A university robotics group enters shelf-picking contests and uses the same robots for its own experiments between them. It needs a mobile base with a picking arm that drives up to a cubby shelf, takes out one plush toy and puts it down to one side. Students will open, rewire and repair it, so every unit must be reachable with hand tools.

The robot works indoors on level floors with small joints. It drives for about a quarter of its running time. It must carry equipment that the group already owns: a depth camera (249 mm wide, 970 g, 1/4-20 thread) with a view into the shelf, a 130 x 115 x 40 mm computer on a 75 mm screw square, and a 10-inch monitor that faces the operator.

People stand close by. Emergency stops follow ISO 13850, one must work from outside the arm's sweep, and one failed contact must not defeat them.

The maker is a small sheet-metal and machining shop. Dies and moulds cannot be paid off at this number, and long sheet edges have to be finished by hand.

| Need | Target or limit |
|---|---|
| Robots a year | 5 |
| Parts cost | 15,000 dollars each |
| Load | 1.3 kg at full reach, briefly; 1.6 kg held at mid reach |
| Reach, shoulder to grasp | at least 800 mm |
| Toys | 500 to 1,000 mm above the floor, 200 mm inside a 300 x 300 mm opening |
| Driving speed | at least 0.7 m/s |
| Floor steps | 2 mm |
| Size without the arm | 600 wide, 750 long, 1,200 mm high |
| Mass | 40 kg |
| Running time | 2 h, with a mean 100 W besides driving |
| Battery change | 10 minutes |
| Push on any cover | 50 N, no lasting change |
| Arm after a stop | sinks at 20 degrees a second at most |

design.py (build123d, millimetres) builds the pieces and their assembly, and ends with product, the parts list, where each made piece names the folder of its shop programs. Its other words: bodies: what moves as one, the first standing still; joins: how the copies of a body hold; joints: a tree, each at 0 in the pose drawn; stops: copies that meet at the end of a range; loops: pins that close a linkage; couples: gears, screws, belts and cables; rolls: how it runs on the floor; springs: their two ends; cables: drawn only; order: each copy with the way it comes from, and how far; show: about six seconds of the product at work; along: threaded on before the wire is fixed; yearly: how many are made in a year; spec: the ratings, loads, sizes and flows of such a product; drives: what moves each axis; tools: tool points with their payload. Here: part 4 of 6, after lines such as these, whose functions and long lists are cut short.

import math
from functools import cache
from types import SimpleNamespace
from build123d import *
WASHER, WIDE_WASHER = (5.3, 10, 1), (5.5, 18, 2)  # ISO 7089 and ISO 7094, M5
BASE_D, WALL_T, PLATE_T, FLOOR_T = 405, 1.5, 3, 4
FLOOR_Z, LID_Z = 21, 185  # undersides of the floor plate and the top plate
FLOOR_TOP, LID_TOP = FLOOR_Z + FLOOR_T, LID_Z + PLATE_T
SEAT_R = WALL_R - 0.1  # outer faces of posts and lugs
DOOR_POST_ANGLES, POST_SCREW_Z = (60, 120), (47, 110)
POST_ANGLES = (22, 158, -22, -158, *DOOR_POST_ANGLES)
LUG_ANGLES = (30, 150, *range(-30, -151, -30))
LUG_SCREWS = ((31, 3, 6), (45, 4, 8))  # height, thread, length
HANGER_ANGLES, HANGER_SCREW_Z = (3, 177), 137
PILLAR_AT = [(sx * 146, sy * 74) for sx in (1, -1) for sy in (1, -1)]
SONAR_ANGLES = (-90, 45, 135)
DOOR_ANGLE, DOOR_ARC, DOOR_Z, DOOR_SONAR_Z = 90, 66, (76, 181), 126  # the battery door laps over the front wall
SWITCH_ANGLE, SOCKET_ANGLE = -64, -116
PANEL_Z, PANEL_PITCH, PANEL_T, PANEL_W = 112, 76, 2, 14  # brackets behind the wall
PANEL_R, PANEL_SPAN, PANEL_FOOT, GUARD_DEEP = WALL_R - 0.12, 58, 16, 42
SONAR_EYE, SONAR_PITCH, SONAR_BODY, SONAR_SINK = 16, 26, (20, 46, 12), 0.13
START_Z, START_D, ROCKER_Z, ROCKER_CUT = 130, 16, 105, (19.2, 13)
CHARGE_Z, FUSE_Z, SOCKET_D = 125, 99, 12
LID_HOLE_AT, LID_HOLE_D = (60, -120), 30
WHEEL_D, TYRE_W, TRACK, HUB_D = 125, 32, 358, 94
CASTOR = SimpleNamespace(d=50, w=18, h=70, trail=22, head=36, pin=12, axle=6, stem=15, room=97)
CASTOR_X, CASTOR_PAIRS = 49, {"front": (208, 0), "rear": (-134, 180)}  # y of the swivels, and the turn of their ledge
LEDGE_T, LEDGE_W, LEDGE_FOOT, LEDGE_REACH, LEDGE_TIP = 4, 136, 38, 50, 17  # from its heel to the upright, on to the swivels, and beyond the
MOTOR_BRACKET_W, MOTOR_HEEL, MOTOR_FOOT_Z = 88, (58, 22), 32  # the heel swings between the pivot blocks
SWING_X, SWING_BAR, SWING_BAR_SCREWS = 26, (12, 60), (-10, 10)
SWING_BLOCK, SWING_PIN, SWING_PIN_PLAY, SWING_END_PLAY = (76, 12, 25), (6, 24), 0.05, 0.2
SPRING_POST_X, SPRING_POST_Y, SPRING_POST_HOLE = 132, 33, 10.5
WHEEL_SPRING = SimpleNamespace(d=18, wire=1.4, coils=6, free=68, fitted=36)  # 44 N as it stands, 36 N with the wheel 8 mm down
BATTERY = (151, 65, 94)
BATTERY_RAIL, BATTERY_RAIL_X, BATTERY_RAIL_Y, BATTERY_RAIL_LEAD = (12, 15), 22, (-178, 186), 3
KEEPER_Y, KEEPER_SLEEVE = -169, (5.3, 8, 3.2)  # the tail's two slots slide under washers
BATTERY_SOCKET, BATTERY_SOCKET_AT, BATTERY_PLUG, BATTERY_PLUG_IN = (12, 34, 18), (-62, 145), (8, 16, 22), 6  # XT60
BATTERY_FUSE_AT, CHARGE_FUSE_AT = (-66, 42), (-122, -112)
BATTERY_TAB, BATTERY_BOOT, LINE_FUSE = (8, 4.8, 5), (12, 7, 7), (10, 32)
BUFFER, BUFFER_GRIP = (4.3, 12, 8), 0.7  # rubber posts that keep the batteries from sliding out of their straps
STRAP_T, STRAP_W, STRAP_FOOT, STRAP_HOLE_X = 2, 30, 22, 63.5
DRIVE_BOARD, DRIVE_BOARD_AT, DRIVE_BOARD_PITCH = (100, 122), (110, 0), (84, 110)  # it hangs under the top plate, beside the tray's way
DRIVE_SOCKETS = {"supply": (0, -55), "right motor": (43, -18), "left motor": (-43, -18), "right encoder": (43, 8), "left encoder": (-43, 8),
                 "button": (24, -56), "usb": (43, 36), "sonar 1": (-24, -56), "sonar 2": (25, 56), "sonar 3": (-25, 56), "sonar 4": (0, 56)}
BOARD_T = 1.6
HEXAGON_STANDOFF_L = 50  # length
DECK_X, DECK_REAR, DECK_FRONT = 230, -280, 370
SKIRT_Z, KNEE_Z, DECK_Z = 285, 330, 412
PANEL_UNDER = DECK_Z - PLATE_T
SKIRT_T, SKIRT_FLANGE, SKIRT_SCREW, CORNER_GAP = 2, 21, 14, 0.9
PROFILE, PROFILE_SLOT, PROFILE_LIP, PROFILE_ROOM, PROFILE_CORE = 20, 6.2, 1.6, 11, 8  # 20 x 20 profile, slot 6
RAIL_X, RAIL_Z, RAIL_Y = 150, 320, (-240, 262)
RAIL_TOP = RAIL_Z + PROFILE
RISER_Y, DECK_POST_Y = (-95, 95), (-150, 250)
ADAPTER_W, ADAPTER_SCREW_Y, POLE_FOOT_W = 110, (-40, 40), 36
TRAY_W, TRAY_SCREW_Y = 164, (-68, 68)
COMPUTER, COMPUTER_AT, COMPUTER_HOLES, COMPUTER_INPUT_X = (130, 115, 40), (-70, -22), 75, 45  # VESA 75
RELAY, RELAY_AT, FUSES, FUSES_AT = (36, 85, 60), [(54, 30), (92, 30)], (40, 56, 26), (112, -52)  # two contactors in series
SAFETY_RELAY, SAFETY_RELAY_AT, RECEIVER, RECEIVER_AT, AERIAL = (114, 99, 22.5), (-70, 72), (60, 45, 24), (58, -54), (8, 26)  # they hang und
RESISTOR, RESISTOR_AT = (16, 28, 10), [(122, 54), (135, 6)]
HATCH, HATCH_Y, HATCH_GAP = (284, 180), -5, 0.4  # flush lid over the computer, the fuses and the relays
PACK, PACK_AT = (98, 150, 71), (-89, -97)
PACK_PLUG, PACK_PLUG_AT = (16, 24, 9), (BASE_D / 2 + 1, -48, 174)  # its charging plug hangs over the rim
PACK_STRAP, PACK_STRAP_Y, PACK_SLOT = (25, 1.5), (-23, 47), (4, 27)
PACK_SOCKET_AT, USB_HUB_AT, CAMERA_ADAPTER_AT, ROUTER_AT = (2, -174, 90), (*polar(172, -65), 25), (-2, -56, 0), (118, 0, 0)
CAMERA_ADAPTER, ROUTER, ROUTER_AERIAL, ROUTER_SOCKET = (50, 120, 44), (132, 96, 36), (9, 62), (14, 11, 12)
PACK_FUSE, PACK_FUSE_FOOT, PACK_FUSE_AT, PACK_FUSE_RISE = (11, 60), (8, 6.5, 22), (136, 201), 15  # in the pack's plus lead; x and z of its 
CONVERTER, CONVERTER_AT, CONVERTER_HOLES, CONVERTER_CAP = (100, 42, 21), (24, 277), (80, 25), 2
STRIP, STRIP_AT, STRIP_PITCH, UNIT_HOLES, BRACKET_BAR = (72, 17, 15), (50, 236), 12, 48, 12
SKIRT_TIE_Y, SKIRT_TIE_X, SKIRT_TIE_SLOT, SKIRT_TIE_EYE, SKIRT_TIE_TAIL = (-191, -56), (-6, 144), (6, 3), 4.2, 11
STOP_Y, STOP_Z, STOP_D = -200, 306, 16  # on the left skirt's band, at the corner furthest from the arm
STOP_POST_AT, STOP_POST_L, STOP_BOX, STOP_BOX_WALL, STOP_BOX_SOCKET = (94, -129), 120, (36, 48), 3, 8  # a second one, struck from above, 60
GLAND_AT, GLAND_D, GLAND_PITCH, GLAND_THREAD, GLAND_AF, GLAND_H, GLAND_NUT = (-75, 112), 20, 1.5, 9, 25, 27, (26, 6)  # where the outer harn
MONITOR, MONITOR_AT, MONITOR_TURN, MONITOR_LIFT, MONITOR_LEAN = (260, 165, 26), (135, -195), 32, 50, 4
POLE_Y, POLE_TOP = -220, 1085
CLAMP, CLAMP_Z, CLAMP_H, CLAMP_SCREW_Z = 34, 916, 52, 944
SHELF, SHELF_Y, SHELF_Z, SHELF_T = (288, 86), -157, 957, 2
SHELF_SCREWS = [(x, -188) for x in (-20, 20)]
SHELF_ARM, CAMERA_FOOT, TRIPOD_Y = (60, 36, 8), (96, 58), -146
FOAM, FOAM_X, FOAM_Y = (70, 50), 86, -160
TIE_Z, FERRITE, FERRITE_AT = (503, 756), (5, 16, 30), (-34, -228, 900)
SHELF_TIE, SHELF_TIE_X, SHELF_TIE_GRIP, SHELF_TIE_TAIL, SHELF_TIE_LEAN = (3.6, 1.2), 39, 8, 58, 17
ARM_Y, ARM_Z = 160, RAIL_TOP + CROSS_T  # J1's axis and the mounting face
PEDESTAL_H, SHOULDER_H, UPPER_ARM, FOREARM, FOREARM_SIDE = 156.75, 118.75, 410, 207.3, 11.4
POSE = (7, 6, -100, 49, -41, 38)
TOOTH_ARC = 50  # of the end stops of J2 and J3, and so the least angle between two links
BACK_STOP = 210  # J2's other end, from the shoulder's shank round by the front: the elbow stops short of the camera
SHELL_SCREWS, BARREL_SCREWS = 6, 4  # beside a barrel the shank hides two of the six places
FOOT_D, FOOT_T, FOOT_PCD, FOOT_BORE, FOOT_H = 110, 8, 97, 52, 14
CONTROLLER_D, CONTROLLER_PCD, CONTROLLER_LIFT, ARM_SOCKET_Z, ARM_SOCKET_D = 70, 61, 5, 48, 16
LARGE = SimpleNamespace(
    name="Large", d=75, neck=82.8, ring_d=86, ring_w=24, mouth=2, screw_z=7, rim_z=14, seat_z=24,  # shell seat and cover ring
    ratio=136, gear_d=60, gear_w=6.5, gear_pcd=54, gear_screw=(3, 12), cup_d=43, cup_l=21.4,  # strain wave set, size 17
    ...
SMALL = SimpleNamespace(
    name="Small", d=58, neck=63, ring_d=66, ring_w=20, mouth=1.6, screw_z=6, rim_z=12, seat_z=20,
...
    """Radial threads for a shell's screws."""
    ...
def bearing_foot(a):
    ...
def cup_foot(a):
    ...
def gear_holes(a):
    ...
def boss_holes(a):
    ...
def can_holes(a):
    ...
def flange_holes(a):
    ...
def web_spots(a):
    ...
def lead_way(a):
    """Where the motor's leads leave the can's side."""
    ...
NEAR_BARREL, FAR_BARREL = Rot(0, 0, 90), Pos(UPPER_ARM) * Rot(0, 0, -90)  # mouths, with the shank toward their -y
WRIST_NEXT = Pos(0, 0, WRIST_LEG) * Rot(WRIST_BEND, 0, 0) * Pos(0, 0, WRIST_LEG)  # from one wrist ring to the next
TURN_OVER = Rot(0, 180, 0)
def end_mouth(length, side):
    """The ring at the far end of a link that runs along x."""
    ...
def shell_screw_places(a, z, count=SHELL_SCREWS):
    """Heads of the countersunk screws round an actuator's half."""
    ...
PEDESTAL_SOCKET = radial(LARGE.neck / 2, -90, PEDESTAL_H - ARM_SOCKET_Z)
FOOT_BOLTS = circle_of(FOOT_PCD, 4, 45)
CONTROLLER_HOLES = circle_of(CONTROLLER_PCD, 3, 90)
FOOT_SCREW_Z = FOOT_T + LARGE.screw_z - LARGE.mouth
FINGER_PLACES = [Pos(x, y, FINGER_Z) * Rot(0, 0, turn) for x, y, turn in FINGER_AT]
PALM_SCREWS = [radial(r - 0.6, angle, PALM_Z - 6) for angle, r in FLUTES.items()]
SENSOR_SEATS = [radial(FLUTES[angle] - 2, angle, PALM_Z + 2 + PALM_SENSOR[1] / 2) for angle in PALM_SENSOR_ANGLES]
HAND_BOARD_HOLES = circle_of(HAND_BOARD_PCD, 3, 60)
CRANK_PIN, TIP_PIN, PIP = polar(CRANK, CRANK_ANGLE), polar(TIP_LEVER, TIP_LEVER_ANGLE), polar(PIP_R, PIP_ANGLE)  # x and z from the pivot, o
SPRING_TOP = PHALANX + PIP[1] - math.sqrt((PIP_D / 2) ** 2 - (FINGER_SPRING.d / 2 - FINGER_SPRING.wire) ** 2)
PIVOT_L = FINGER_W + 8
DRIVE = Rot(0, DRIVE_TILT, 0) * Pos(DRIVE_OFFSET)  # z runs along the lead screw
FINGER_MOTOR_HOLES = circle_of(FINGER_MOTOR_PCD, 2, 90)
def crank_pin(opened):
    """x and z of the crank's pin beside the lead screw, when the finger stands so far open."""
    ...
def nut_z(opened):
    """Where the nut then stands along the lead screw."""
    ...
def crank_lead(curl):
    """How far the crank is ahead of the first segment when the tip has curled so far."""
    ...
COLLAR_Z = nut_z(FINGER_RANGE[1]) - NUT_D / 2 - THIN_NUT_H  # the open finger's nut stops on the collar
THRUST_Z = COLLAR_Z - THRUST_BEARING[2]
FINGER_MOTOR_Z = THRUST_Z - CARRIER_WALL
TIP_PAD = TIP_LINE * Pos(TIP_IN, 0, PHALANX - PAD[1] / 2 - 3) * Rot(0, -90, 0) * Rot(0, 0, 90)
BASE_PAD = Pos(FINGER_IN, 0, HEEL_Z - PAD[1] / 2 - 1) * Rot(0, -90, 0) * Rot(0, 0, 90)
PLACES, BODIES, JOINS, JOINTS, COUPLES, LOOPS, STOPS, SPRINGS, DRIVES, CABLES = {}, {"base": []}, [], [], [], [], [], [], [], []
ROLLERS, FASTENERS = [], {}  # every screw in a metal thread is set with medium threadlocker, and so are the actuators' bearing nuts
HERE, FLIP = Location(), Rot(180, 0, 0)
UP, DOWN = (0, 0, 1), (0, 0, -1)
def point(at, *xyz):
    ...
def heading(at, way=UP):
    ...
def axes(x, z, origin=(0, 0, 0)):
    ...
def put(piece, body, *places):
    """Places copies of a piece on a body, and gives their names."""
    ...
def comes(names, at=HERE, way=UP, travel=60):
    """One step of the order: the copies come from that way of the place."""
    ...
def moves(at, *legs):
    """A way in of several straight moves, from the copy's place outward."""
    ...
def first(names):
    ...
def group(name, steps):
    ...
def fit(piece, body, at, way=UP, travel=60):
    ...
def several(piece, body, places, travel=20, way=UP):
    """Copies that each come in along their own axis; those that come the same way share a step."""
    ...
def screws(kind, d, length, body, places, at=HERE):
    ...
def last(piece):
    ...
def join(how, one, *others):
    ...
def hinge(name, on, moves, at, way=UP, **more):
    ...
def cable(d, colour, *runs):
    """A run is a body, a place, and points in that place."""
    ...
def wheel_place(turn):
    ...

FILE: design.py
def fit_wheel(side, turn):
    """A swing axle with its gear motor, between the pivot blocks and under its two springs; then the wheel."""
    half, at, wheel, axle = Rot(0, 0, turn), wheel_place(turn), f"{side} wheel", f"{side} swing axle"
    pivot = half * Pos(SWING_X, 0, SWING_Z)
    unit = first(put("Motor bracket", axle, half * Rot(0, 0, -90) * Pos(0, MOTOR_HEEL_X, MOTOR_FOOT_Z)))
    unit += comes(put("Gear motor", axle, at) + put("Gear motor shaft", wheel, at), at, DOWN, 40)
    unit += screws("Button", 4, 10, axle, facing(PLATE_T, 1, GEARMOTOR_HOLES), at)
    unit += fit("Pivot bar", axle, pivot, UP, 60) + screws("Button", 4, 12, axle, [spot * Pos(0, 0, PLATE_T) for spot in SWING_BAR_THREADS], pivot)
    steps = group(f"{side} drive", unit) + comes([f"@{side} drive"])
    for end, block in zip(SWING_BAR_EYES, ("Pivot block-1", "Pivot block-2")[::-1 if turn else 1]):
        steps += fit("Swing pin", "base", pivot * end * Pos(0, 0, SWING_END_PLAY + SWING_BLOCK[1] - SWING_PIN[1]), UP, 26)
        JOINS.append([last("Swing pin"), block, "press"])
    for way in (1, -1):
        post, seat_z = half * Pos(SPRING_POST_X, way * SPRING_POST_Y), MOTOR_FOOT_TOP + WHEEL_SPRING.fitted
        steps += fit("Wheel spring", "base", post * Pos(0, 0, MOTOR_FOOT_TOP)) + fit("Spring post", "base", post * Pos(0, 0, FLOOR_TOP))
        steps += screws("Button", 5, 16, "base", facing(FLOOR_Z, -1, [(0, 0)]), post)
        SPRINGS.append({"copy": last("Wheel spring"), "from": [axle, point(post, 0, 0, MOTOR_FOOT_TOP)], "to": ["base", point(post, 0, 0, seat_z)]})
    steps += fit("Key", wheel, at, (1, 0, 0), 5)
    steps += group(wheel, first(put("Wheel hub", wheel, at)) + fit("Tyre", wheel, at, UP, 40)) + comes([f"@{wheel}"], at, UP, 40)
    steps += fit("Hub washer", wheel, at * Pos(0, 0, HUB_SEAT), UP, 12) + screws("Cap", 4, 10, wheel, [Pos(0, 0, HUB_SEAT + 1.5)], at)
    join("glue", "Wheel hub", "Tyre")  # the tread is bonded to its hub
    drop = round(SWING_DROP, 2)
    hinge(axle, "base", axle, pivot, (0, 1, 0), range=[0, drop], holds_by="load")  # the wheel drops only where the floor falls away under it
    STOPS.extend({"joint": axle, "at": end, "between": [last("Motor bracket"), last(piece)]} for end, piece in ((0, "Spring post"), (drop, "Floor plate")))
    JOINTS.append({"name": wheel, "type": "hinge", "on": axle, "moves": wheel, "at": point(at, 0, 0, TYRE_IN + TYRE_W / 2), "axis": [-1, 0, 0]})
    ROLLERS.append([wheel, last("Tyre")])
    DRIVES.append({"joint": wheel, "by": [last("Gear motor"), last("Gear motor shaft")], "rated": 3, "peak": 8, "speed": 720})
    return steps


def fit_castor(name, at):
    """A castor on the floor at this place, nutted to its ledge; it trails behind."""
    at, fork, wheel = at * Pos(0, 0, CASTOR.h) * Rot(0, 0, -90), f"{name} castor", f"{name} castor wheel"
    unit = put("Castor head", "base", at) + put("Castor fork", fork, at) + put("Castor wheel", wheel, at)
    hinge(fork, "base", fork, at, holds_by="load")
    hinge(wheel, fork, wheel, at * CASTOR_AXLE)
    ROLLERS.append([wheel, unit[-1]])
    return comes(unit, at, DOWN, 25) + fit("Lock nut M8", "base", at * Pos(0, 0, LEDGE_T), UP, 16)


def fit_castors():
    """Two ledges, tied together by the battery rails, and a pair of castors under each."""
    steps = several("Castor ledge", "base", list(LEDGES.values()), 60) + screws("Cap", 4, 8, "base", facing(FLOOR_TOP + LEDGE_T, 1, FLOOR_THREADS))
    rails = (BATTERY_RAIL_X, -BATTERY_RAIL_X)
    steps += several("Battery rail", "base", [Pos(x, BATTERY_RAIL_Y[0], BATTERY_RAIL_Z) * Rot(0, 0, 90) for x in rails])
    steps += screws("Button", 4, 12, "base", facing(CASTOR.h, -1, [(x, y) for x in rails for y in RAIL_FEET_Y]))
    keepers, washer_z = [(x, KEEPER_Y) for x in rails], BATTERY_TRAY_Z + KEEPER_SLEEVE[2]
    steps += several("Keeper sleeve", "base", facing(BATTERY_TRAY_Z, 1, keepers)) + several("Wide washer", "base", facing(washer_z, 1, keepers))
    steps += screws("Button", 5, 12, "base", facing(washer_z + WIDE_WASHER[2], 1, keepers))
    for end, (y, _) in CASTOR_PAIRS.items():
        steps += fit_castor(f"{end} right", Pos(CASTOR_X, y)) + fit_castor(f"{end} left", Pos(-CASTOR_X, y))
    return steps


def lying_fuse(x, y, z):
    """An in-line fuse holder that lies along y on a level face."""
    return Location((x, y + LINE_FUSE[1] / 2, z + LINE_FUSE[0] / 2), (90, 0, 0))


BATTERIES = {end: axes((0, end, 0), (-1, 0, 0), (BATTERY[2] / 2, end * BATTERY_Y, BATTERY_Z + BATTERY[1] / 2)) for end in (1, -1)}  # tabs to the left, and toward each other
BATTERY_FUSES = {end: lying_fuse(BATTERY_FUSE_AT[0], end * BATTERY_FUSE_AT[1], BATTERY_Z) for end in BATTERIES}
CHARGE_FUSE, BATTERY_SOCKET_PLACE = lying_fuse(*CHARGE_FUSE_AT, FLOOR_TOP), Pos(*BATTERY_SOCKET_AT, BATTERY_Z)
BATTERY_PLUG_PLACE, PACK_PLUG_PLACE = (at * Pos(0, 0, BATTERY_SOCKET[2] - BATTERY_PLUG_IN) for at in (BATTERY_SOCKET_PLACE, PACK_SOCKET_PLACE))


def fit_battery(end):
    at = Pos(0, end * BATTERY_Y, BATTERY_Z)
    unit = first(put("Battery strap", "base", at * Rot(0, 0, 90) * hat_middle(STRAP_SPAN, STRAP_FOOT)))
    for pad in (Pos(0, 0, STRAP_H), *(Location((way * STRAP_SPAN / 2, 0, STRAP_H / 2), (0, way * 90, 0)) for way in (1, -1))):
        unit += fit("Strap pad", "base", at * pad, DOWN, 12)
        join("glue", "Battery strap", "Strap pad")
    strap = last("Battery strap")
    steps = comes(put("Battery", "base", BATTERIES[end]), travel=70) + group(f"lined {strap}", unit) + comes([f"@lined {strap}"], travel=80)
    steps += screws("Cap", 4, 8, "base", facing(STRAP_T, 1, [(way * STRAP_HOLE_X, 0) for way in (1, -1)]), at)
    for tab in facing(BATTERY[2], 1, BATTERY_TABS):
        steps += fit("Terminal boot", "base", BATTERIES[end] * tab, UP, 10)
        join("press", "Battery", "Terminal boot")
    steps += comes(put("Battery fuse", "base", BATTERY_FUSES[end]), travel=15)
    join("glue", "Battery tray", "Battery fuse")
    return steps


def fit_batteries():
    """The tray is loaded on the bench and slid into the finished robot. To change the batteries: two screws of the door, the plug, two screws of the lip."""
    tray = Pos(0, BATTERY_RAIL_Y[0], BATTERY_TRAY_Z)
    unit = first(put("Battery tray", "base", tray))
    for nut in facing(0, -1, BATTERY_TRAY_NUTS):
        unit += fit("Clinch nut", "base", tray * nut, UP, 4)
        join("press", "Battery tray", "Clinch nut")
    unit += several("Battery buffer", "base", facing(BATTERY_Z, 1, BUFFER_AT)) + screws("Cap", 4, 16, "base", facing(BATTERY_Z + BUFFER[2], 1, BUFFER_AT))
    unit += fit("Battery socket", "base", BATTERY_SOCKET_PLACE) + screws("Button", 3, 10, "base", facing(BATTERY_TRAY_Z, -1, BATTERY_SOCKET_HOLES))
    unit += fit_battery(1) + fit_battery(-1)
    steps = group("batteries", unit) + comes(["@batteries"], way=(0, 1, 0), travel=BATTERY_RAIL_L + 50)
    steps += screws("Button", 4, 10, "base", [Location((side * BATTERY_RAIL_X, BATTERY_RAIL_Y[1] + PLATE_T, LIP_SCREW_Z), (-90, 0, 0)) for side in (1, -1)])
    steps += fit("Battery plug", "base", BATTERY_PLUG_PLACE, UP, 10)
    join("press", "Battery socket", "Battery plug")  # its contact springs hold it
    door = first(put("Battery door", "base", HERE)) + fit_sonar(DOOR_ANGLE, DOOR_SONAR_Z, WALL_T)
    return steps + group("door", door) + comes(["@door"], way=(0, 1, 0), travel=40) + screws("Button", 4, 10, "base", on_wall(DOOR_SCREWS, WALL_T))


def on_wall(spots, out=0):
    """out is how far a sheet's face stands outside the wall's."""
    return [radial(BASE_D / 2 + out, angle, z) for angle, z in spots]


def fit_bracket(piece, angle, travel, z=PANEL_Z, out=0):
    """A bracket behind the wall, with a clinch nut in each foot."""
    at, name = radial(PANEL_R + out, angle, z) * TURN_OVER * hat_middle(PANEL_SPAN, PANEL_FOOT + PANEL_T), f"{piece} at {angle}"
    unit = first(put(piece, "base", at))
    for foot in facing(PANEL_T, 1, PANEL_NUTS):
        unit += fit("Clinch nut", "base", at * foot, UP, 4)
        join("press", piece, "Clinch nut")
    return group(name, unit) + comes([f"@{name}"], at, UP, travel) + screws("Button", 4, 6, "base", on_wall(panel_screws(angle, z), out))


def fit_sonar(angle, z=PANEL_Z, out=0):
    return fit("Sonar", "base", radial(PANEL_R + out - SONAR_SINK, angle, z), DOWN, 10) + fit_bracket("Sonar bracket", angle, 20, z, out)


def fit_panel_unit(piece, d, at, t):
    return fit(piece, "base", at, UP, 40) + fit(f"Panel nut M{d}", "base", at * Pos(0, 0, -t) * FLIP, UP, 35)


def fit_wall(name, side):
    unit = first(put(name, "base", HERE))
    for angle in (angle for angle in SONAR_ANGLES if angle * side > 0):
        unit += fit_sonar(angle)
    if side < 0:
        start, rocker, charge, fuse = on_wall([(SWITCH_ANGLE, START_Z), (SWITCH_ANGLE, ROCKER_Z), (SOCKET_ANGLE, CHARGE_Z), (SOCKET_ANGLE, FUSE_Z)])
        unit += fit_panel_unit("Start button", START_D, start, WALL_T + 0.24) + fit("Main switch", "base", rocker, UP, 22)
        join("snap", name, "Main switch")
        unit += fit_panel_unit("Charge socket", SOCKET_D, charge, WALL_T + 0.15) + fit_panel_unit("Fuse holder", SOCKET_D, fuse, WALL_T + 0.15)
        for angle in (SWITCH_ANGLE, SOCKET_ANGLE):
            unit += fit_bracket("Switch guard", angle, 45)
    steps = group(name, unit) + comes([f"@{name}"], way=(0, side, 0), travel=210)
    spots = [(angle, z) for angle in POST_ANGLES for z in POST_SCREW_Z if (angle, z) not in DOOR_SCREWS] + [(angle, HANGER_SCREW_Z) for angle in HANGER_ANGLES]
    steps += screws("Button", 4, 8, "base", on_wall([(angle, z) for angle, z in spots if angle * side > 0]))
    for z, d, length in LUG_SCREWS:
        steps += screws("Button", d, length, "base", on_wall([(angle, z) for angle in LUG_ANGLES if angle * side > 0]))
    return steps


DRIVE_BOARD_Z = LID_Z - HEXAGON_STANDOFF_L - BOARD_T
DRIVE_BOARD_PLACE = Pos(*DRIVE_BOARD_AT, DRIVE_BOARD_Z)


def fit_base():
    steps = first(put("Floor plate", "base", Pos(0, 0, FLOOR_Z)))
    steps += several("Pivot block", "base", facing(FLOOR_TOP, 1, [(0, way * SWING_BLOCK_Y) for way in (1, -1)])) + screws("Button", 4, 12, "base", facing(FLOOR_Z, -1, SWING_BLOCK_HOLES))
    steps += fit_wheel("right", 0) + fit_wheel("left", 180) + fit_castors() + comes(put("Charge fuse", "base", CHARGE_FUSE), travel=15)
    join("glue", "Floor plate", "Charge fuse")
    steps += several("Wall post", "base", [Rot(0, 0, angle) * Pos(SEAT_R, 0, FLOOR_TOP) for angle in POST_ANGLES])
    steps += several("Wall lug", "base", [Rot(0, 0, angle) * Pos(SEAT_R, 0, FLOOR_TOP) for angle in LUG_ANGLES])
    steps += several("Pillar", "base", facing(FLOOR_TOP, 1, PILLAR_AT))
    steps += screws("Button", 4, 10, "base", facing(FLOOR_Z, -1, POST_AT + LUG_AT + PILLAR_AT))
    lid = first(put("Top plate", "base", Pos(0, 0, LID_Z))) + fit("Grommet", "base", Pos(*LID_HOLE_AT, LID_Z), UP, 8)
    lid += several("Wall hanger", "base", [Rot(0, 0, angle) * Pos(SEAT_R, 0, LID_Z) for angle in HANGER_ANGLES], way=DOWN)
    lid += screws("Button", 4, 10, "base", facing(LID_TOP, 1, HANGER_AT))
    lid += several("Riser", "base", facing(LID_TOP, 1, RISER_AT))
    lid += screws("Button", 5, 16, "base", facing(LID_Z, -1, RISER_AT))
    lamps = [USB_HUB_PLACE * at for at in USB_HUB_LAMPS]
    lid += comes([put(piece, "base", at)[0] for piece, (at, _) in LID_UNITS.items()] + put("Hub link lamp", "base", lamps[0]) + put("Hub port lamp", "base", *lamps[1:]))
    lid += screws("Button", 3, 10, "base", facing(LID_Z, -1, LID_UNIT_HOLES)) + fit("Pack plug", "base", PACK_PLUG_PLACE, UP, 10)
    join("press", "Pack socket", "Pack plug")  # its contact springs hold it
    lid += several("Board standoff", "base", facing(LID_Z, -1, STANDOFF_AT)) + screws("Button", 3, 8, "base", facing(LID_TOP, 1, STANDOFF_AT))
    lid += fit("Drive board", "base", DRIVE_BOARD_PLACE, DOWN) + screws("Cap", 3, 6, "base", facing(DRIVE_BOARD_Z, -1, STANDOFF_AT))
    lid += fit("Pack fuse", "base", PACK_FUSE_PLACE, (0, -1, 0), 15)
    join("glue", "Router", "Pack fuse")
    lid += fit("Arm battery", "base", Pos(*PACK_AT, LID_TOP))
    for y in PACK_STRAP_Y:
        lid += [{"put": put("Pack strap", "base", Pos(PACK_AT[0], PACK_AT[1] + y, LID_Z)), "in_place": "threaded"}]
        join("tie", "Pack strap", "Top plate", "Arm battery")
    steps += group("lid", lid) + comes(["@lid"], travel=70) + screws("Button", 4, 10, "base", facing(LID_TOP, 1, POST_AT + PILLAR_AT))
    return steps + fit_wall("Front wall", 1) + fit_wall("Rear wall", -1)  # the drive board is plugged before the walls go on


# ---------------------------------------------------------------- deck
RIGHT_BAND = radial(DECK_X, 0, 0)  # on the right skirt: x forward, y up, z outward
CONVERTER_PLACE, STRIP_PLACE = (RIGHT_BAND * Pos(*spot, PLATE_T) for spot in (CONVERTER_AT, STRIP_AT))
SKIRT_TIES = [*(("Rear skirt", Pos(x) * radial(-DECK_REAR, -90, SKIRT_Z)) for x in SKIRT_TIE_X), *(("Right skirt", RIGHT_BAND * Pos(y, SKIRT_Z)) for y in SKIRT_TIE_Y)]
PACK_FUSE_PLACE = Location((PACK_FUSE_AT[0], ROUTER_AT[1] - ROUTER[1] / 2 - PACK_FUSE_FOOT[1], PACK_FUSE_AT[1]), (0, 90 - PACK_FUSE_RISE, 0))
COMPUTER_PLACE, FUSES_PLACE = (Pos(*spot, RAIL_TOP + PLATE_T) for spot in (COMPUTER_AT, FUSES_AT))
RELAY_PLACES, RESISTOR_PLACES = facing(RAIL_TOP + PLATE_T, 1, RELAY_AT), facing(RAIL_TOP + PLATE_T, 1, RESISTOR_AT)
SAFETY_RELAY_PLACE, RECEIVER_PLACE = facing(RAIL_TOP, -1, (SAFETY_RELAY_AT, RECEIVER_AT))
STOP_PLACE, STOP_BOX_PLACE = Pos(0, STOP_Y) * radial(DECK_X, 180, STOP_Z), STOP_POST * Pos(0, 0, STOP_POST_L)
TOP_STOP_PLACE, GLAND_PLACE = STOP_BOX_PLACE * Pos(0, 0, STOP_BOX[1]), Pos(*GLAND_AT, DECK_Z)
MONITOR_PLACE = Pos(*MONITOR_AT, DECK_Z) * Rot(0, 0, MONITOR_TURN)
MAST = Pos(0, POLE_Y)
SLOT_NUT_Y = [POLE_Y, *TRAY_SCREW_Y, *(ARM_Y + y for y in ADAPTER_SCREW_Y)]


def rail_screws(places):
    """Through a rail into a post's end; a wide washer spans the rail's slot."""
    return several("Wide washer", "base", places) + screws("Button", 5, 35, "base", [at * Pos(0, 0, WIDE_WASHER[2]) for at in places])


def fit_frame():
    steps = fit("Charging plug", "base", radial(*PACK_PLUG_AT), UP, 40)
    for name, x in (("right rail", RAIL_X), ("left rail", -RAIL_X)):
        unit = first(put("Rail", "base", Location((x, RAIL_Y[1], RAIL_Z + PROFILE / 2), (90, 0, 0))))
        unit += comes(put("Hammer nut", "base", *[Pos(x, y, RAIL_TOP - PROFILE_LIP) * Rot(0, 0, 90) for y in SLOT_NUT_Y]), way=(0, -1, 0), travel=RAIL_L)
        unit += several("Deck post", "base", facing(RAIL_TOP, 1, [(x, y) for y in DECK_POST_Y]))
        unit += rail_screws(facing(RAIL_Z, -1, [(x, y) for y in DECK_POST_Y]))
        steps += group(name, unit) + comes([f"@{name}"])
    steps += rail_screws(facing(RAIL_TOP, 1, RISER_AT))
    unit = first(put("Computer tray", "base", Pos(0, 0, RAIL_TOP)))
    unit += comes(put("Computer", "base", COMPUTER_PLACE) + put("Stop relay", "base", *RELAY_PLACES) + put("Fuse block", "base", FUSES_PLACE))
    unit += several("Braking resistor", "base", RESISTOR_PLACES)
    unit += screws("Button", 4, 10, "base", facing(RAIL_TOP, -1, shifted(COMPUTER_SCREWS, COMPUTER_AT)))
    unit += screws("Button", 3, 10, "base", facing(RAIL_TOP, -1, STANDING_UNIT_HOLES))
    unit += fit("Safety relay", "base", SAFETY_RELAY_PLACE) + fit("Stop receiver", "base", RECEIVER_PLACE)
    unit += screws("Button", 3, 10, "base", facing(RAIL_TOP + PLATE_T, 1, HANGING_UNIT_HOLES))
    steps += group("tray", unit) + comes(["@tray"]) + screws("Button", 5, 8, "base", facing(RAIL_TOP + PLATE_T, 1, rail_holes(TRAY_SCREW_Y)))
    unit = first(put("Pole foot", "base", MAST * Pos(0, 0, RAIL_TOP))) + fit("Pole", "base", MAST * Pos(0, 0, ARM_Z))
    unit += screws("Cap", 5, 20, "base", facing(RAIL_TOP, -1, [(0, POLE_Y)]))
    steps += group("pole", unit) + comes(["@pole"]) + fit("Arm adapter", "base", Pos(0, ARM_Y, RAIL_TOP))
    spots = rail_holes([POLE_Y, *(ARM_Y + y for y in ADAPTER_SCREW_Y)])
    return steps + several("Washer", "base", facing(ARM_Z, 1, spots)) + screws("Cap", 5, 14, "base", facing(ARM_Z + WASHER[2], 1, spots))


def fit_stop_post():
    steps = fit("Stop post", "base", STOP_POST) + screws("Button", 5, 16, "base", facing(PANEL_UNDER, -1, [STOP_POST_AT]))
    steps += fit("Stop box", "base", STOP_BOX_PLACE, UP, 15) + screws("Button", 5, 16, "base", [Pos(0, 0, STOP_BOX_WALL)], STOP_BOX_PLACE)
    nut = TOP_STOP_PLACE * Pos(0, 0, -STOP_BOX_WALL) * FLIP
    steps += fit("Stop button", "base", TOP_STOP_PLACE, UP, 40) + [{"put": put(f"Panel nut M{STOP_D}", "base", nut), "path": moves(nut, (0, 0, 32), (0, 35, 0))}]
    steps += fit("Stop lead bush", "base", Pos(*STOP_LEAD_AT, DECK_Z), UP, 8)
    join("press", "Top panel", "Stop lead bush")
    return steps


def fit_cover():
    unit = first(put("Top panel", "base", Pos(0, 0, PANEL_UNDER)))
    for piece, x, y, turn in (("Right skirt", DECK_X, 0, -90), ("Left skirt", -DECK_X, 0, 90), ("Rear skirt", 0, DECK_REAR, 180), ("Front skirt", 0, DECK_FRONT, 0)):
        unit += fit(piece, "base", Pos(x, y, SKIRT_Z) * Rot(0, 0, turn) * Rot(90, 0, 0), (0, 0, -1), 60)
    unit += screws("Button", 4, 12, "base", facing(DECK_Z, 1, SKIRT_SCREWS)) + several("Lock nut M4", "base", facing(PANEL_UNDER - SKIRT_T, -1, SKIRT_SCREWS), 8)
    unit += several("Hatch ledge", "base", facing(PANEL_UNDER, -1, [(side * HATCH[0] / 2, HATCH_Y) for side in (1, -1)]))
    unit += screws("Button", 4, 10, "base", facing(DECK_Z, 1, HATCH_LEDGE_SCREWS)) + fit_panel_unit("Stop button", STOP_D, STOP_PLACE, SKIRT_T)
    unit += fit_stop_post() + fit("Harness gland", "base", GLAND_PLACE, UP, 15) + fit("Gland nut", "base", GLAND_PLACE * Pos(0, 0, -PLATE_T) * FLIP, UP, 10)
    steps = group("cover", unit) + comes(["@cover"], travel=POLE_TOP - SKIRT_Z + 10) + screws("Button", 5, 16, "base", facing(DECK_Z, 1, DECK_POST_AT))
    return steps + fit("Hatch", "base", Pos(0, 0, PANEL_UNDER)) + screws("Button", 4, 10, "base", facing(DECK_Z, 1, HATCH_SCREWS))


def fit_converter():
    unit = first(put("Converter bracket", "base", RIGHT_BAND)) + comes(put("Converter", "base", CONVERTER_PLACE) + put("Converter display", "base", CONVERTER_PLACE), RIGHT_BAND)
    unit += fit("Terminal strip", "base", STRIP_PLACE) + screws("Button", 3, 8, "base", facing(0, -1, BRACKET_SCREWS), RIGHT_BAND)
    steps = group("converter", unit) + comes(["@converter"], RIGHT_BAND) + screws("Button", 3, 10, "base", facing(-SKIRT_T, -1, BAND_SCREWS), RIGHT_BAND)
    steps += fit("Supply plug", "base", CONVERTER_PLACE * CONVERTER_PLUG, UP, 12)
    join("press", "Converter", "Supply plug")  # the socket's contact spring holds it
    for skirt, at in SKIRT_TIES:
        steps += [{"put": put("Skirt tie", "base", at), "in_place": "tied"}]
        join("tie", skirt, "Skirt tie")
    return steps

def fit_mast():
    steps = comes(put("Hammer nut", "base", *[MAST * at * Pos(0, 0, PROFILE / 2 - PROFILE_LIP - CLAMP / 2) * Rot(0, 0, 90) for at in CLAMP_SCREWS]), travel=160)
    unit = first(put("Pole clamp", "base", MAST)) + fit("Camera shelf", "base", MAST * Pos(0, 0, SHELF_Z))
    unit += screws("Button", 4, 16, "base", facing(SHELF_TOP, 1, SHELF_SCREWS)) + several("Lock nut M4", "base", facing(SHELF_Z - SHELF_ARM[2], -1, SHELF_SCREWS), 8)
    for way in (1, -1):
        unit += fit("Foam block", "base", Pos(way * FOAM_X, FOAM_Y, SHELF_TOP))
        join("glue", "Camera shelf", "Foam block")
    unit += fit("Depth camera", "base", MAST) + fit("Tripod screw", "base", Pos(0, TRIPOD_Y, SHELF_Z) * FLIP, UP, 10)
    steps += group("head", unit) + comes(["@head"], travel=180) + screws("Button", 5, 12, "base", CLAMP_SCREWS, MAST)
    for piece, z in zip(("Long cable tie", "Short cable tie"), TIE_Z):
        steps += [{"put": put(piece, "base", MAST * Pos(0, 0, z)), "in_place": "tied"}]
        join("tie", "Pole", piece)
    steps += [{"put": put("Shelf tie", "base", MAST * Pos(SHELF_TIE_X, SHELF_REAR, SHELF_Z)), "in_place": "tied"}]
    join("tie", "Camera shelf", "Shelf tie")
    steps += [{"put": put("Ferrite sleeve", "base", Pos(*FERRITE_AT)), "in_place": "opened"}]
    screen = MONITOR_PLACE * MONITOR_SEAT
    steps += comes(put("Monitor stand", "base", MONITOR_PLACE) + put("Monitor", "base", screen) + put("Monitor screen", "base", screen))
    join("glue", "Top panel", "Monitor stand")  # its foot has an adhesive pad
    return steps


# ---------------------------------------------------------------- arm
def build_actuator(a, joint, inner, outer, fixed, turning):
    """One actuator. Its motor half is on body inner, at fixed; its output half on body outer, at turning."""
    size, rotor = a.name, f"{joint} rotor"
    def part(name):
        return f"J2 {name}" if joint == "J2" and name in ("circular spline", "flexspline", "wave generator") else f"{size} {name}"
    bearing = fixed * Pos(0, 0, bearing_foot(a))
    steps = first(put(part("output ring"), outer, turning)) + fit(part("grease seal"), outer, turning, UP, 6)
    steps += comes(put(part("bearing inner ring"), inner, bearing) + put(part("bearing outer ring"), outer, bearing), fixed, DOWN, 14)
    steps += fit(part("housing"), inner, fixed, UP, 25) + fit(part("bearing nut"), inner, bearing * FLIP, UP, 8)
    flange = first(put(part("torque flange"), outer, turning)) + fit(part("grease shield"), outer, turning * Pos(0, 0, a.trough_z), UP, 8)
    join("glue", part("torque flange"), part("grease shield"))
    steps += group(f"{joint} flange", flange) + comes([f"@{joint} flange"], turning, DOWN, 12) + screws("Cap", 2, 8, outer, facing(a.flange_z - RIM_T, -1, flange_holes(a)), turning)
    steps += fit(part("flexspline"), outer, turning, UP, 40) + fit(part("cup clamp"), outer, turning, UP, 40) + fit(part("cable bush"), outer, turning, DOWN, 20)
    steps += screws("Cap", *a.boss_screw, outer, facing(cup_foot(a) + a.boss_t + CUP_CLAMP_T, 1, boss_holes(a)), turning)
    if joint in ("J2", "J3"):  # the two threads that get no shell screw would let grease past the seal
        steps += several("Plug screw", outer, [turning * at * Pos(0, 0, -0.5) for at in rim_places(a, -a.screw_z)[1:3]], 6)
    steps += fit(part("circular spline"), inner, fixed, UP, 40) + screws("Cap", *a.gear_screw, inner, facing(GEAR_Z + a.gear_w, 1, gear_holes(a)), fixed)
    steps += fit("Centre tube", outer, turning, UP, 30)  # set in its socket in plain sight; the motor's bush then centres it while its glue sets
    motor = first(put(part("motor can"), inner, fixed)) + fit("Tube bush", inner, fixed * Pos(0, 0, CAN_RECESS - TUBE_BUSH[2]), UP, 8)
    motor += fit("Lead sleeve", inner, fixed * lead_way(a) * Pos(0, 0, -CAN_WALL), UP, 5)
    # The wave generator is pressed on while the bell stands on a mandrel, before the bell meets its bearings
    bell = first(put(part("rotor shaft"), rotor, fixed)) + fit(part("rotor"), rotor, fixed, DOWN, 25) + fit(part("wave generator"), rotor, fixed, DOWN, 14)
    outer_rings = []
    for z in ROTOR_BEARING_Z:
        at = fixed * Pos(0, 0, z)
        outer_rings += put("Rotor bearing outer ring", rotor, at)
        motor += comes(put("Rotor bearing inner ring", inner, at) + outer_rings[-1:], fixed, DOWN, 16)
        join("glue", part("motor can"), "Rotor bearing inner ring")
        join("glue", part("rotor shaft"), "Rotor bearing outer ring")
        if z == ROTOR_BEARING_Z[0]:
            motor += fit("Bearing spacer", inner, at * Pos(0, 0, -BEARING_SPACER), DOWN, 12)
    motor += fit(part("stator"), inner, fixed, DOWN, 18)
    motor += group(f"{joint} bell", bell) + comes([f"@{joint} bell"], fixed, DOWN, 18)
    steps += group(f"{joint} motor", motor) + comes([f"@{joint} motor"], fixed, UP, 45) + screws("Cap", 2.5, 8, inner, facing(a.rim_z + RIM_T, 1, can_holes(a)), fixed)
    steps += fit("Thermal pad", inner, fixed * Pos(0, THERMAL_PAD_Y, CAN_TOP), UP, 5)
    join("glue", part("motor can"), "Thermal pad")
    steps += fit("Encoder ring", outer, turning, UP, 10) + several("Board spacer", inner, [fixed * at for at in facing(CAN_TOP, 1, DRIVER_HOLES)], 5)
    board = first(put("Driver board", inner, fixed * Pos(0, 0, DRIVER_Z))) + fit("Encoder reader", inner, fixed, DOWN, 5)
    board += comes(put("Slip ring stator", inner, fixed) + put("Slip ring rotor", outer, turning), fixed, UP, 6)
    steps += group(f"{joint} board", board) + comes([f"@{joint} board"], fixed, UP, 10) + screws("Cap", 2, 6, inner, facing(DRIVER_TOP, 1, DRIVER_HOLES), fixed)
    face = turning * Pos(0, 0, a.face_z) * FLIP
    top = face * Pos(0, 0, SPACER_H + TORQUE_T)
    for (x, y), (sx, sy) in zip(web_spots(a)[::2], GAUGE_SOCKETS):
        gauge = turning * Pos(x, y, a.trough_z - a.web_t) * Rot(0, 0, 45) * FLIP
        steps += fit("Strain gauge", outer, gauge, UP, 5)
        join("glue", part("torque flange"), "Strain gauge")
        rim = (TORQUE_D / 2 + 1.2) / a.web_r  # the lead comes round the board's rim to its socket
        cable(0.3, "red", (outer, gauge, (0, 0, 0.3)), (outer, turning, (x * rim, y * rim, a.face_z - SPACER_H)), (outer, top, (1.9 * sx, 1.1 * sy, 0.9), (sx, sy, 0.3)))
    steps += several("Board spacer", outer, [face * at for at in facing(0, 1, TORQUE_HOLES)], 5) + fit("Torque board", outer, face * Pos(0, 0, SPACER_H), UP, 5)
    steps += screws("Cap", 2, 6, outer, facing(SPACER_H + TORQUE_T, 1, TORQUE_HOLES), face)
    join("press", part("output ring"), part("grease seal"))
    join("press", part("cup clamp"), part("cable bush"))
    join("press", part("rotor shaft"), part("wave generator"))
    join("press", part("motor can"), "Tube bush", "Lead sleeve")
    join("glue", part("rotor shaft"), part("rotor"))
    join("glue", part("motor can"), part("stator"))
    join("glue", "Centre tube", part("cup clamp"), "Encoder ring", "Slip ring rotor")  # the last two with a removable retaining compound, so that the driver board comes off
    join("solder", "Driver board", "Encoder reader", "Slip ring stator")
    hinge(rotor, inner, rotor, fixed)
    ratio = J2_RATIO if joint == "J2" else a.ratio
    COUPLES.append({"follows": rotor, "drive": joint, "ratio": -ratio, "between": [last(part("wave generator")), last(part("flexspline"))], "unit": True})
    for (x, y), colour, aside, angle in zip(MOTOR_SOCKETS.values(), ("yellow", "white"), (-0.8, 0.8), (LEAD_ANGLE, LEAD_ANGLE + 12)):
        bow = max(a.stator_d / 2 + CAN_WALL + 4, DRIVER_D / 2 + 2.5)
        cable(1.5, colour, (inner, fixed * lead_way(a), (aside, 0, -CAN_WALL - 1.6), (aside, 0, 0.5)),
              (inner, fixed, (*polar(bow, angle), CAN_TOP), (x - 6, y, DRIVER_TOP + 1.2), (x, y, DRIVER_TOP + 0.3)))
    for x, y in SLIP_SOCKETS:  # from the slip ring's disc through the centre tube to the torque board: supply, and RS-485
        side = math.copysign(0.7, y)
        cable(1.3, "grey", (outer, top, *[(0, r * side, a.face_z - SPACER_H - TORQUE_T - TUBE_TOP + z) for r, z in ((9, 0), (4.5, -1.2), (1, 2))],
                            (0, side, -20), (0, side, -0.5), (x, y / 2, 1.5), (x, y, 0.3)))
    return group(f"{joint} actuator", steps)


def shell_screws(a, joint, body, mouth):
    return screws("Countersunk", 3, 8, body, shell_screw_places(a, a.screw_z, BARREL_SCREWS if joint in ("J2", "J3") else SHELL_SCREWS), mouth)


# Ring places, each with z into the shell that it belongs to.
J1 = Pos(0, ARM_Y, ARM_Z + PEDESTAL_H)
J2 = J1 * Rot(0, 0, POSE[0]) * Pos(0, 0, SHOULDER_H)
UPPER_LINE = J2 * Rot(POSE[1], 0, 0)
FORE_LINE = UPPER_LINE * Pos(0, UPPER_ARM, 0) * Rot(POSE[2], 0, 0)
PEDESTAL = J1 * TURN_OVER
SHOULDER = J2 * axes(DOWN, (1, 0, 0))
UPPER = UPPER_LINE * axes((0, 1, 0), (-1, 0, 0))
FORE = FORE_LINE * axes((0, 1, 0), (1, 0, 0))
WRIST_1 = FORE_LINE * Pos(FOREARM_SIDE, FOREARM, 0) * Rot(-90, 0, 0) * Rot(0, 0, POSE[3])
WRIST_2 = WRIST_1 * WRIST_NEXT * Rot(0, 0, POSE[4])
HAND = WRIST_2 * WRIST_NEXT * Rot(0, 0, POSE[5])
J2_ANGLE, J3_ANGLE = 180 - (90 - POSE[1]), 180 + POSE[2]  # 180 is straight
# Ratings: motor times ratio at 70 % efficiency, with 1.7 A without a pause and 2.6 A at peak; J4 to J6 are limited by their reducers.
# J2 holds 1.6 kg at mid reach with about 18 N m, 1.3 kg at full reach is brief duty: it asks 28.3 N m, and the winding's thermistor ends it.
# Ranges are those of the end stops. On this deck the controller keeps the links off the deck and the mast. While the outer harness is on, it keeps J1 within half a turn
# of straight ahead, and J4 to J6 together within one turn; should it fail to, the straps slip and the sensors' magnetic plugs part
AXES = [  # joint, size, near body and its mouth, far body and its mouth, shell, its place, range, rated, peak, speed
    ("J1", LARGE, "base", PEDESTAL, "shoulder", SHOULDER * end_mouth(SHOULDER_H, 0), "Shoulder", SHOULDER, None, 23, 36, 36),
    ("J2", LARGE, "shoulder", SHOULDER * NEAR_BARREL, "upper arm", UPPER * NEAR_BARREL, "Upper arm", UPPER, [TOOTH_ARC - J2_ANGLE, BACK_STOP - J2_ANGLE], 28, 42, 36),
    ("J3", LARGE, "upper arm", UPPER * FAR_BARREL, "forearm", FORE * NEAR_BARREL, "Forearm", FORE, [TOOTH_ARC - J3_ANGLE, 360 - TOOTH_ARC - J3_ANGLE], 23, 36, 36),
    ("J4", SMALL, "forearm", FORE * end_mouth(FOREARM, FOREARM_SIDE), "wrist 1", WRIST_1, "Wrist", WRIST_1, None, 5, 7, 48),
    ("J5", SMALL, "wrist 1", WRIST_1 * WRIST_NEXT * TURN_OVER, "wrist 2", WRIST_2, "Wrist", WRIST_2, None, 5, 7, 48),
    ("J6", SMALL, "wrist 2", WRIST_2 * WRIST_NEXT * TURN_OVER, "hand", HAND, "Palm", HAND, None, 5, 7, 48)]
FOOT = Pos(0, ARM_Y, ARM_Z)
CONTROLLER_Z = FOOT_T + FOOT_H + CONTROLLER_LIFT


def fit_pedestal():
    unit = first(put("Pedestal foot", "base", FOOT)) + several("Controller spacer", "base", [FOOT * at for at in facing(FOOT_T + FOOT_H, 1, CONTROLLER_HOLES)])
    unit += fit("Controller board", "base", FOOT * Pos(0, 0, CONTROLLER_Z)) + screws("Cap", 3, 12, "base", facing(CONTROLLER_Z + BOARD_T, 1, CONTROLLER_HOLES), FOOT)
    unit += fit("Pedestal", "base", PEDESTAL, DOWN, 40) + screws("Countersunk", 3, 8, "base", shell_screw_places(LARGE, FOOT_SCREW_Z), FOOT)
    unit += fit("Arm socket", "base", PEDESTAL * PEDESTAL_SOCKET, UP, 15)
    corner = (ARM_SOCKET_D + 3) / math.sqrt(3)  # the nut's corners bear in the bore
    nut = PEDESTAL * PEDESTAL_SOCKET * Pos(0, 0, math.sqrt((LARGE.d / 2) ** 2 - corner ** 2) - LARGE.neck / 2) * FLIP
    unit += [{"put": put(f"Panel nut M{ARM_SOCKET_D}", "base", nut), "path": moves(nut, (0, 0, 10)) + moves(HERE, (0, 0, PEDESTAL_H))}]
    return group("pedestal", unit) + comes(["@pedestal"]) + screws("Cap", 6, 16, "base", facing(FOOT_T, 1, FOOT_BOLTS), FOOT)


def build_shell(shell, body, at):
    """The steps that close a link's shell on the bench, and what then goes on the arm."""
    copy = put(shell, body, at)
    if shell not in ("Shoulder", "Upper arm", "Forearm"):
        return [], copy
    steps = group(f"{body} shell", first(copy) + fit(f"{shell} lid", body, at, UP, 30))
    join("glue", shell, f"{shell} lid")  # toughened two-part epoxy on the etched lip and seam; the lip locates the lid, and both seats lie in the body
    return steps, [f"@{body} shell"]


def fit_arm():
    steps = []
    for joint, a, near, near_mouth, far, far_mouth, shell, shell_at, span, rated, peak, speed in AXES:
        if joint == "J3":  # the elbow's motor lies in the forearm's dome
            steps += build_actuator(a, joint, far, near, far_mouth, near_mouth * FLIP)
        else:
            steps += build_actuator(a, joint, near, far, near_mouth, far_mouth * FLIP)
        closing, closed = build_shell(shell, far, shell_at)
        steps += closing
        if joint == "J2":  # on the arm, the shoulder would stand in front of the upper arm's screws
            unit = first(closed) + comes([f"@{joint} actuator"], far_mouth, DOWN, 45) + shell_screws(a, joint, far, far_mouth)
            steps += group(far, unit) + comes([f"@{far}"], near_mouth, DOWN, 45) + shell_screws(a, joint, near, near_mouth)
        else:
            steps += comes([f"@{joint} actuator"], near_mouth, DOWN, 45) + shell_screws(a, joint, near, near_mouth)
            steps += comes(closed, far_mouth, UP, 45) + shell_screws(a, joint, far, far_mouth)
        steps += [{"put": put(f"{a.name} cover ring", near, near_mouth * Rot(0, 0, -90)), "in_place": "opened"}]
        way = DOWN if joint in ("J1", "J3", "J4", "J5", "J6") else UP
        hinge(joint, near, far, near_mouth, way, **({"range": span} if span else {}))
        if span:  # the two links' teeth meet
            STOPS.extend({"joint": joint, "at": end, "between": [last("Upper arm"), last("Shoulder" if joint == "J2" else "Forearm")]} for end in span)
        if joint in ("J1", "J4", "J5", "J6"):
            JOINTS[-2]["axis"] = JOINTS[-1]["axis"]
        COUPLES[-1]["ratio"] *= -1 if joint == "J3" else 1
        DRIVES.append({"joint": joint, "by": [last(f"{a.name} stator"), last(f"{a.name} rotor")], "rated": rated, "peak": peak, "speed": speed, "brake": False})
    for piece, link, at in (("Shoulder cuff", "Shoulder", SHOULDER), ("Harness cuff", "Forearm", FORE)):
        steps += [{"put": put(piece, link.lower(), at), "in_place": "wound"}]
        join("tie", link, piece)
    for link, at in (("Shoulder", SHOULDER), ("Upper arm", UPPER), ("Upper arm", UPPER * Pos(UPPER_ARM) * Rot(0, 0, 180)), ("Forearm", FORE)):
        steps += fit(f"{link} sign", link.lower(), at, UP, 5)
        join("glue", f"{link} lid", f"{link} sign")
    return steps


def along_link(at, start, end, y):
    """A flat link between two pins of a finger, its underside at y."""
    return at * axes((end[0] - start[0], 0, end[1] - start[1]), (0, 1, 0), (start[0], y, start[1]))


def pin_at(at, spot, length):
    return at * Location((spot[0], -length / 2, spot[1]), (-90, 0, 0))


def nut_travel(opened):
    """How far a nut moves to bring its finger so far open."""
    return round(nut_z(opened) - nut_z(FINGER_OPEN), 2)


def fit_finger(name, at, way):
    """A lead screw pushes the crank. Both segments go with it until the first one touches; then the tip curls, and both press."""
    crank, base, tip, link, rod, nut, lead = (name + end for end in ("", " base", " tip", " link", " pushrod", " nut", " screw"))
    opened, drive = at * Rot(0, FINGER_OPEN, 0), at * DRIVE
    knuckle, nut_pin, tip_pin = opened * Pos(0, 0, PHALANX), (0, nut_z(FINGER_OPEN)), (TIP_PIN[0], TIP_PIN[1] + PHALANX)
    motor, thrust = drive * Pos(0, 0, FINGER_MOTOR_Z), drive * Pos(0, 0, THRUST_Z)
    steps = comes(put("Finger motor", "hand", motor) + put("Lead screw", lead, motor), drive, DOWN, 45)
    steps += screws("Cap", 2, 6, "hand", facing(0, 1, FINGER_MOTOR_HOLES), thrust)
    steps += comes(put("Thrust bearing seat washer", "hand", thrust) + put("Thrust bearing shaft washer", lead, thrust), drive, UP, 45)
    steps += fit("Thrust collar", lead, drive * Pos(0, 0, COLLAR_Z), UP, 45)
    join("glue", "Lead screw", "Thrust collar")  # run down on the bearing, and locked there
    rods = put("Pushrod", rod, *[along_link(drive, nut_pin, crank_pin(FINGER_OPEN), y) for y in (-FORK_W / 2, FORK_W / 2 - PUSHROD_T)])
    levers = first(put("Finger crank", crank, opened)) + comes(put("Finger link", link, along_link(opened, CRANK_PIN, tip_pin, -LINK_T / 2)), opened, (1, 0, 0), 15)
    unit = first(rods[:1]) + fit("Crank pin", rod, pin_at(opened, CRANK_PIN, FORK_W), UP, 14) + group(f"{name} levers", levers)
    for copy in (f"@{name} levers", *put("Finger nut", nut, drive * axes(UP, (0, 1, 0), (0, 0, nut_pin[1]))), rods[1]):
        unit += comes([copy], at, (0, 1, 0), 15)
    JOINS.extend([last("Crank pin"), copy, "press"] for copy in rods)
    first_segment = first(put("Finger base", base, opened)) + fit("Finger spring", base, opened * Pos(PIP[0], 0, SPRING_Z), UP, 12) + fit("Finger pad", base, opened * BASE_PAD, UP, 5)
    join("glue", "Finger base", "Finger pad")
    unit += group(base, first_segment) + comes([f"@{base}"], opened, (tip_pin[0] - CRANK_PIN[0], 0, tip_pin[1] - CRANK_PIN[1]), 60)  # down over the link
    unit += fit("Fingertip", tip, knuckle, UP, 15) + fit("Link pin", tip, pin_at(opened, tip_pin, FORK_W), UP, 18)
    join("press", "Fingertip", "Link pin")
    unit += fit("Finger pad", tip, knuckle * TIP_PAD, UP, 5)
    join("glue", "Fingertip", "Finger pad")
    unit += fit("Knuckle pin", tip, pin_at(knuckle, (0, 0), KNUCKLE_W), UP, 22)
    join("press", "Fingertip", "Knuckle pin")
    steps += group(f"{name} linkage", unit) + comes([f"@{name} linkage"], drive, UP, 45)  # the motor draws the nut on
    steps += fit("Pivot pin", crank, pin_at(at, (0, 0), PIVOT_L), (0, 0, way), 50)
    join("press", "Finger crank", "Pivot pin")
    closing, crank_end, lead_most = (0, -1, 0), opened * Pos(CRANK_PIN[0], 0, CRANK_PIN[1]), round(crank_lead(TIP_CURL), 1)
    hinge(crank, "hand", crank, at, closing)
    hinge(base, crank, base, at, (0, 1, 0), range=[0, lead_most], holds_by="load")  # how far the work holds the first segment back behind the crank
    hinge(tip, base, tip, knuckle, closing)
    hinge(lead, "hand", lead, motor)
    JOINTS.append({"name": nut, "type": "slide", "on": "hand", "moves": nut, "at": point(drive, 0, 0, nut_pin[1]), "axis": heading(drive),
                   "range": sorted(nut_travel(opening) for opening in FINGER_RANGE)})
    hinge(rod, nut, rod, drive * Pos(0, 0, nut_pin[1]), closing)
    hinge(link, tip, link, opened * Pos(tip_pin[0], 0, tip_pin[1]), closing)
    LOOPS.extend({"between": [rod, body], "at": point(crank_end, 0, 0, 0), "axis": heading(at, closing)} for body in (crank, link))
    COUPLES.append({"follows": lead, "drive": nut, "ratio": -360 / LEAD_SCREW[1], "between": [last("Lead screw"), last("Finger nut")]})
    STOPS.extend({"joint": base, "at": end, "between": [last("Finger base"), last("Fingertip")]} for end in (0, lead_most))
    SPRINGS.append({"copy": last("Finger spring"), "from": [base, point(opened, PIP[0], 0, SPRING_Z)], "to": [tip, point(opened, PIP[0], 0, SPRING_TOP)]})
    DRIVES.append({"joint": nut, "by": [last("Finger motor"), last("Lead screw")], "rated": 140, "peak": 210, "speed": 10})  # 26 and 39 N at the tip's pad
    return steps


FINGERS = ("thumb", "upper finger", "lower finger")


def fit_hand():
    unit = first(put("Finger carrier", "hand", HAND))
    for name, at, way in zip(FINGERS, FINGER_PLACES, (1, 1, -1)):
        unit += fit_finger(name, HAND * at, way)
    steps = fit("Hand board", "hand", HAND * Pos(0, 0, HAND_BOARD_Z), UP, 75) + screws("Tapping", 2.2, 6.5, "hand", facing(HAND_BOARD_Z + BOARD_T, 1, HAND_BOARD_HOLES), HAND)
    steps += group("fingers", unit) + comes(["@fingers"], HAND, UP, 70) + screws("Tapping", 2.9, 9.5, "hand", [at * Pos(0, 0, -1) for at in PALM_SCREWS], HAND)
    steps += fit("Palm pad", "hand", HAND * Pos(PALM_PAD_X, 0, PALM_TOP), UP, 5)
    join("glue", "Finger carrier", "Palm pad")
    for at in SENSOR_SEATS:
        steps += fit("Palm sensor", "hand", HAND * at, UP, 10)
        join("glue", "Finger carrier", "Palm sensor")
    steps += [{"put": put("Wrist band", "hand", HAND), "in_place": "wound"}]
    join("tie", "Palm", "Wrist band")
    return steps


ORDER = fit_base() + fit_frame() + fit_pedestal() + fit_cover() + fit_converter() + fit_arm() + fit_hand() + fit_mast() + fit_batteries()


def run(*points):
    """Points on the base, in the robot's own frame."""
    return "base", HERE, *points


def beside(by, *points):
    return [tuple(a + b for a, b in zip(spot, by)) for spot in points]


def at_wall(angle, z, *points):
    return "base", radial(BASE_D / 2, angle, z), *points


def into_drive_board(socket, aside=(0, 0), rise=16):
    x, y = (a + b for a, b in zip(DRIVE_SOCKETS[socket], aside))
    return "base", DRIVE_BOARD_PLACE, (x, y, rise), (x, y, BOARD_T)


def through_lid(x, y, way=1):
    return run(*[(LID_HOLE_AT[0] + x, LID_HOLE_AT[1] + y, z) for z in (LID_Z - 10, LID_TOP + 10)[::way]])


def into_computer(socket, lead=18):
    """Sockets 0 to 3 lie in its right side, 4 to 6 in its back, 7 in its front."""
    if socket == 7:
        return "base", COMPUTER_PLACE, *[(COMPUTER_INPUT_X, COMPUTER[1] / 2 + y, 22) for y in (lead, -6.5)]
    if socket < 4:
        return "base", COMPUTER_PLACE, *[(COMPUTER[0] / 2 + x, row_of(4, 20)[socket], 22) for x in (lead, -6.5)]
    return "base", COMPUTER_PLACE, *[(row_of(3, 25)[socket - 4], -COMPUTER[1] / 2 - y, 22) for y in (lead, -6.5)]


def back(stretch):
    return *stretch[:2], *stretch[:1:-1]


def at_side(place, size, way, along, z, lead=12):
    """Into a terminal in a unit's side: way is the side's outward direction."""
    (dx, dy), half = way, (size[0] if way[0] else size[1]) / 2
    return "base", place, *[(dx * reach + abs(dy) * along, dy * reach + abs(dx) * along, z) for reach in (half + lead, half)]


def into(at, deep, lead=10, aside=0):
    """Into a socket whose z looks out of it."""
    return "base", at, (aside, 0, lead), (aside, 0, -deep)


def under_strip(pole):
    return into(STRIP_PLACE * Pos(STRIP_POLES[pole]) * radial(STRIP[1] / 2, -90, 5), 4, 3)


def over_strip(pole):
    """From inside the skirt, under the converter, into a pole's upper end; leads that share it share a ferrule."""
    return "base", STRIP_PLACE, *[(STRIP_POLES[pole], STRIP[1] / 2 + y, z) for y, z in ((10, -14), (7.5, 0), (2, 5), (-4, 5))]


def hank(at, turn, width, height, pitch, turns):
    """A lead's spare length in upright coils, begun and left at their lowest."""
    return "base", Location(at, turn), *[(width / 2 * math.sin(k * math.pi / 4), pitch * k / 8, -height / 2 * math.cos(k * math.pi / 4)) for k in range(8 * turns + 1)]


RIGHT, LEFT, FRONT, REAR = (1, 0), (-1, 0), (0, 1), (0, -1)


WHEEL_POLE, ARM_POLE, WHEEL_BRAKE_POLE, ARM_BRAKE_POLE = row_of(4, 8)  # of each contactor: two make, two break
COIL, MIRROR = (-12, -4), (4, 12)


def at_relay(k, way, pole, lead=10):
    """A main terminal of the first (0) or second (1) contactor: each pole runs from its rear end to its front end."""
    return at_side(RELAY_PLACES[k], RELAY, way, pole, 36, lead)


def at_coil(k, terminal):
    """A coil or mirror contact terminal, low in its front end."""
    return at_side(RELAY_PLACES[k], RELAY, FRONT, terminal, 14, 8)


def under_tray(at, size, way, along):
    """Into a terminal of a unit that hangs under the computer's tray."""
    return at_side(Pos(*at, RAIL_TOP - size[2]), size, way, along, size[2] / 2)


def at_safety_relay(way, along):
    return under_tray(SAFETY_RELAY_AT, SAFETY_RELAY, way, along)
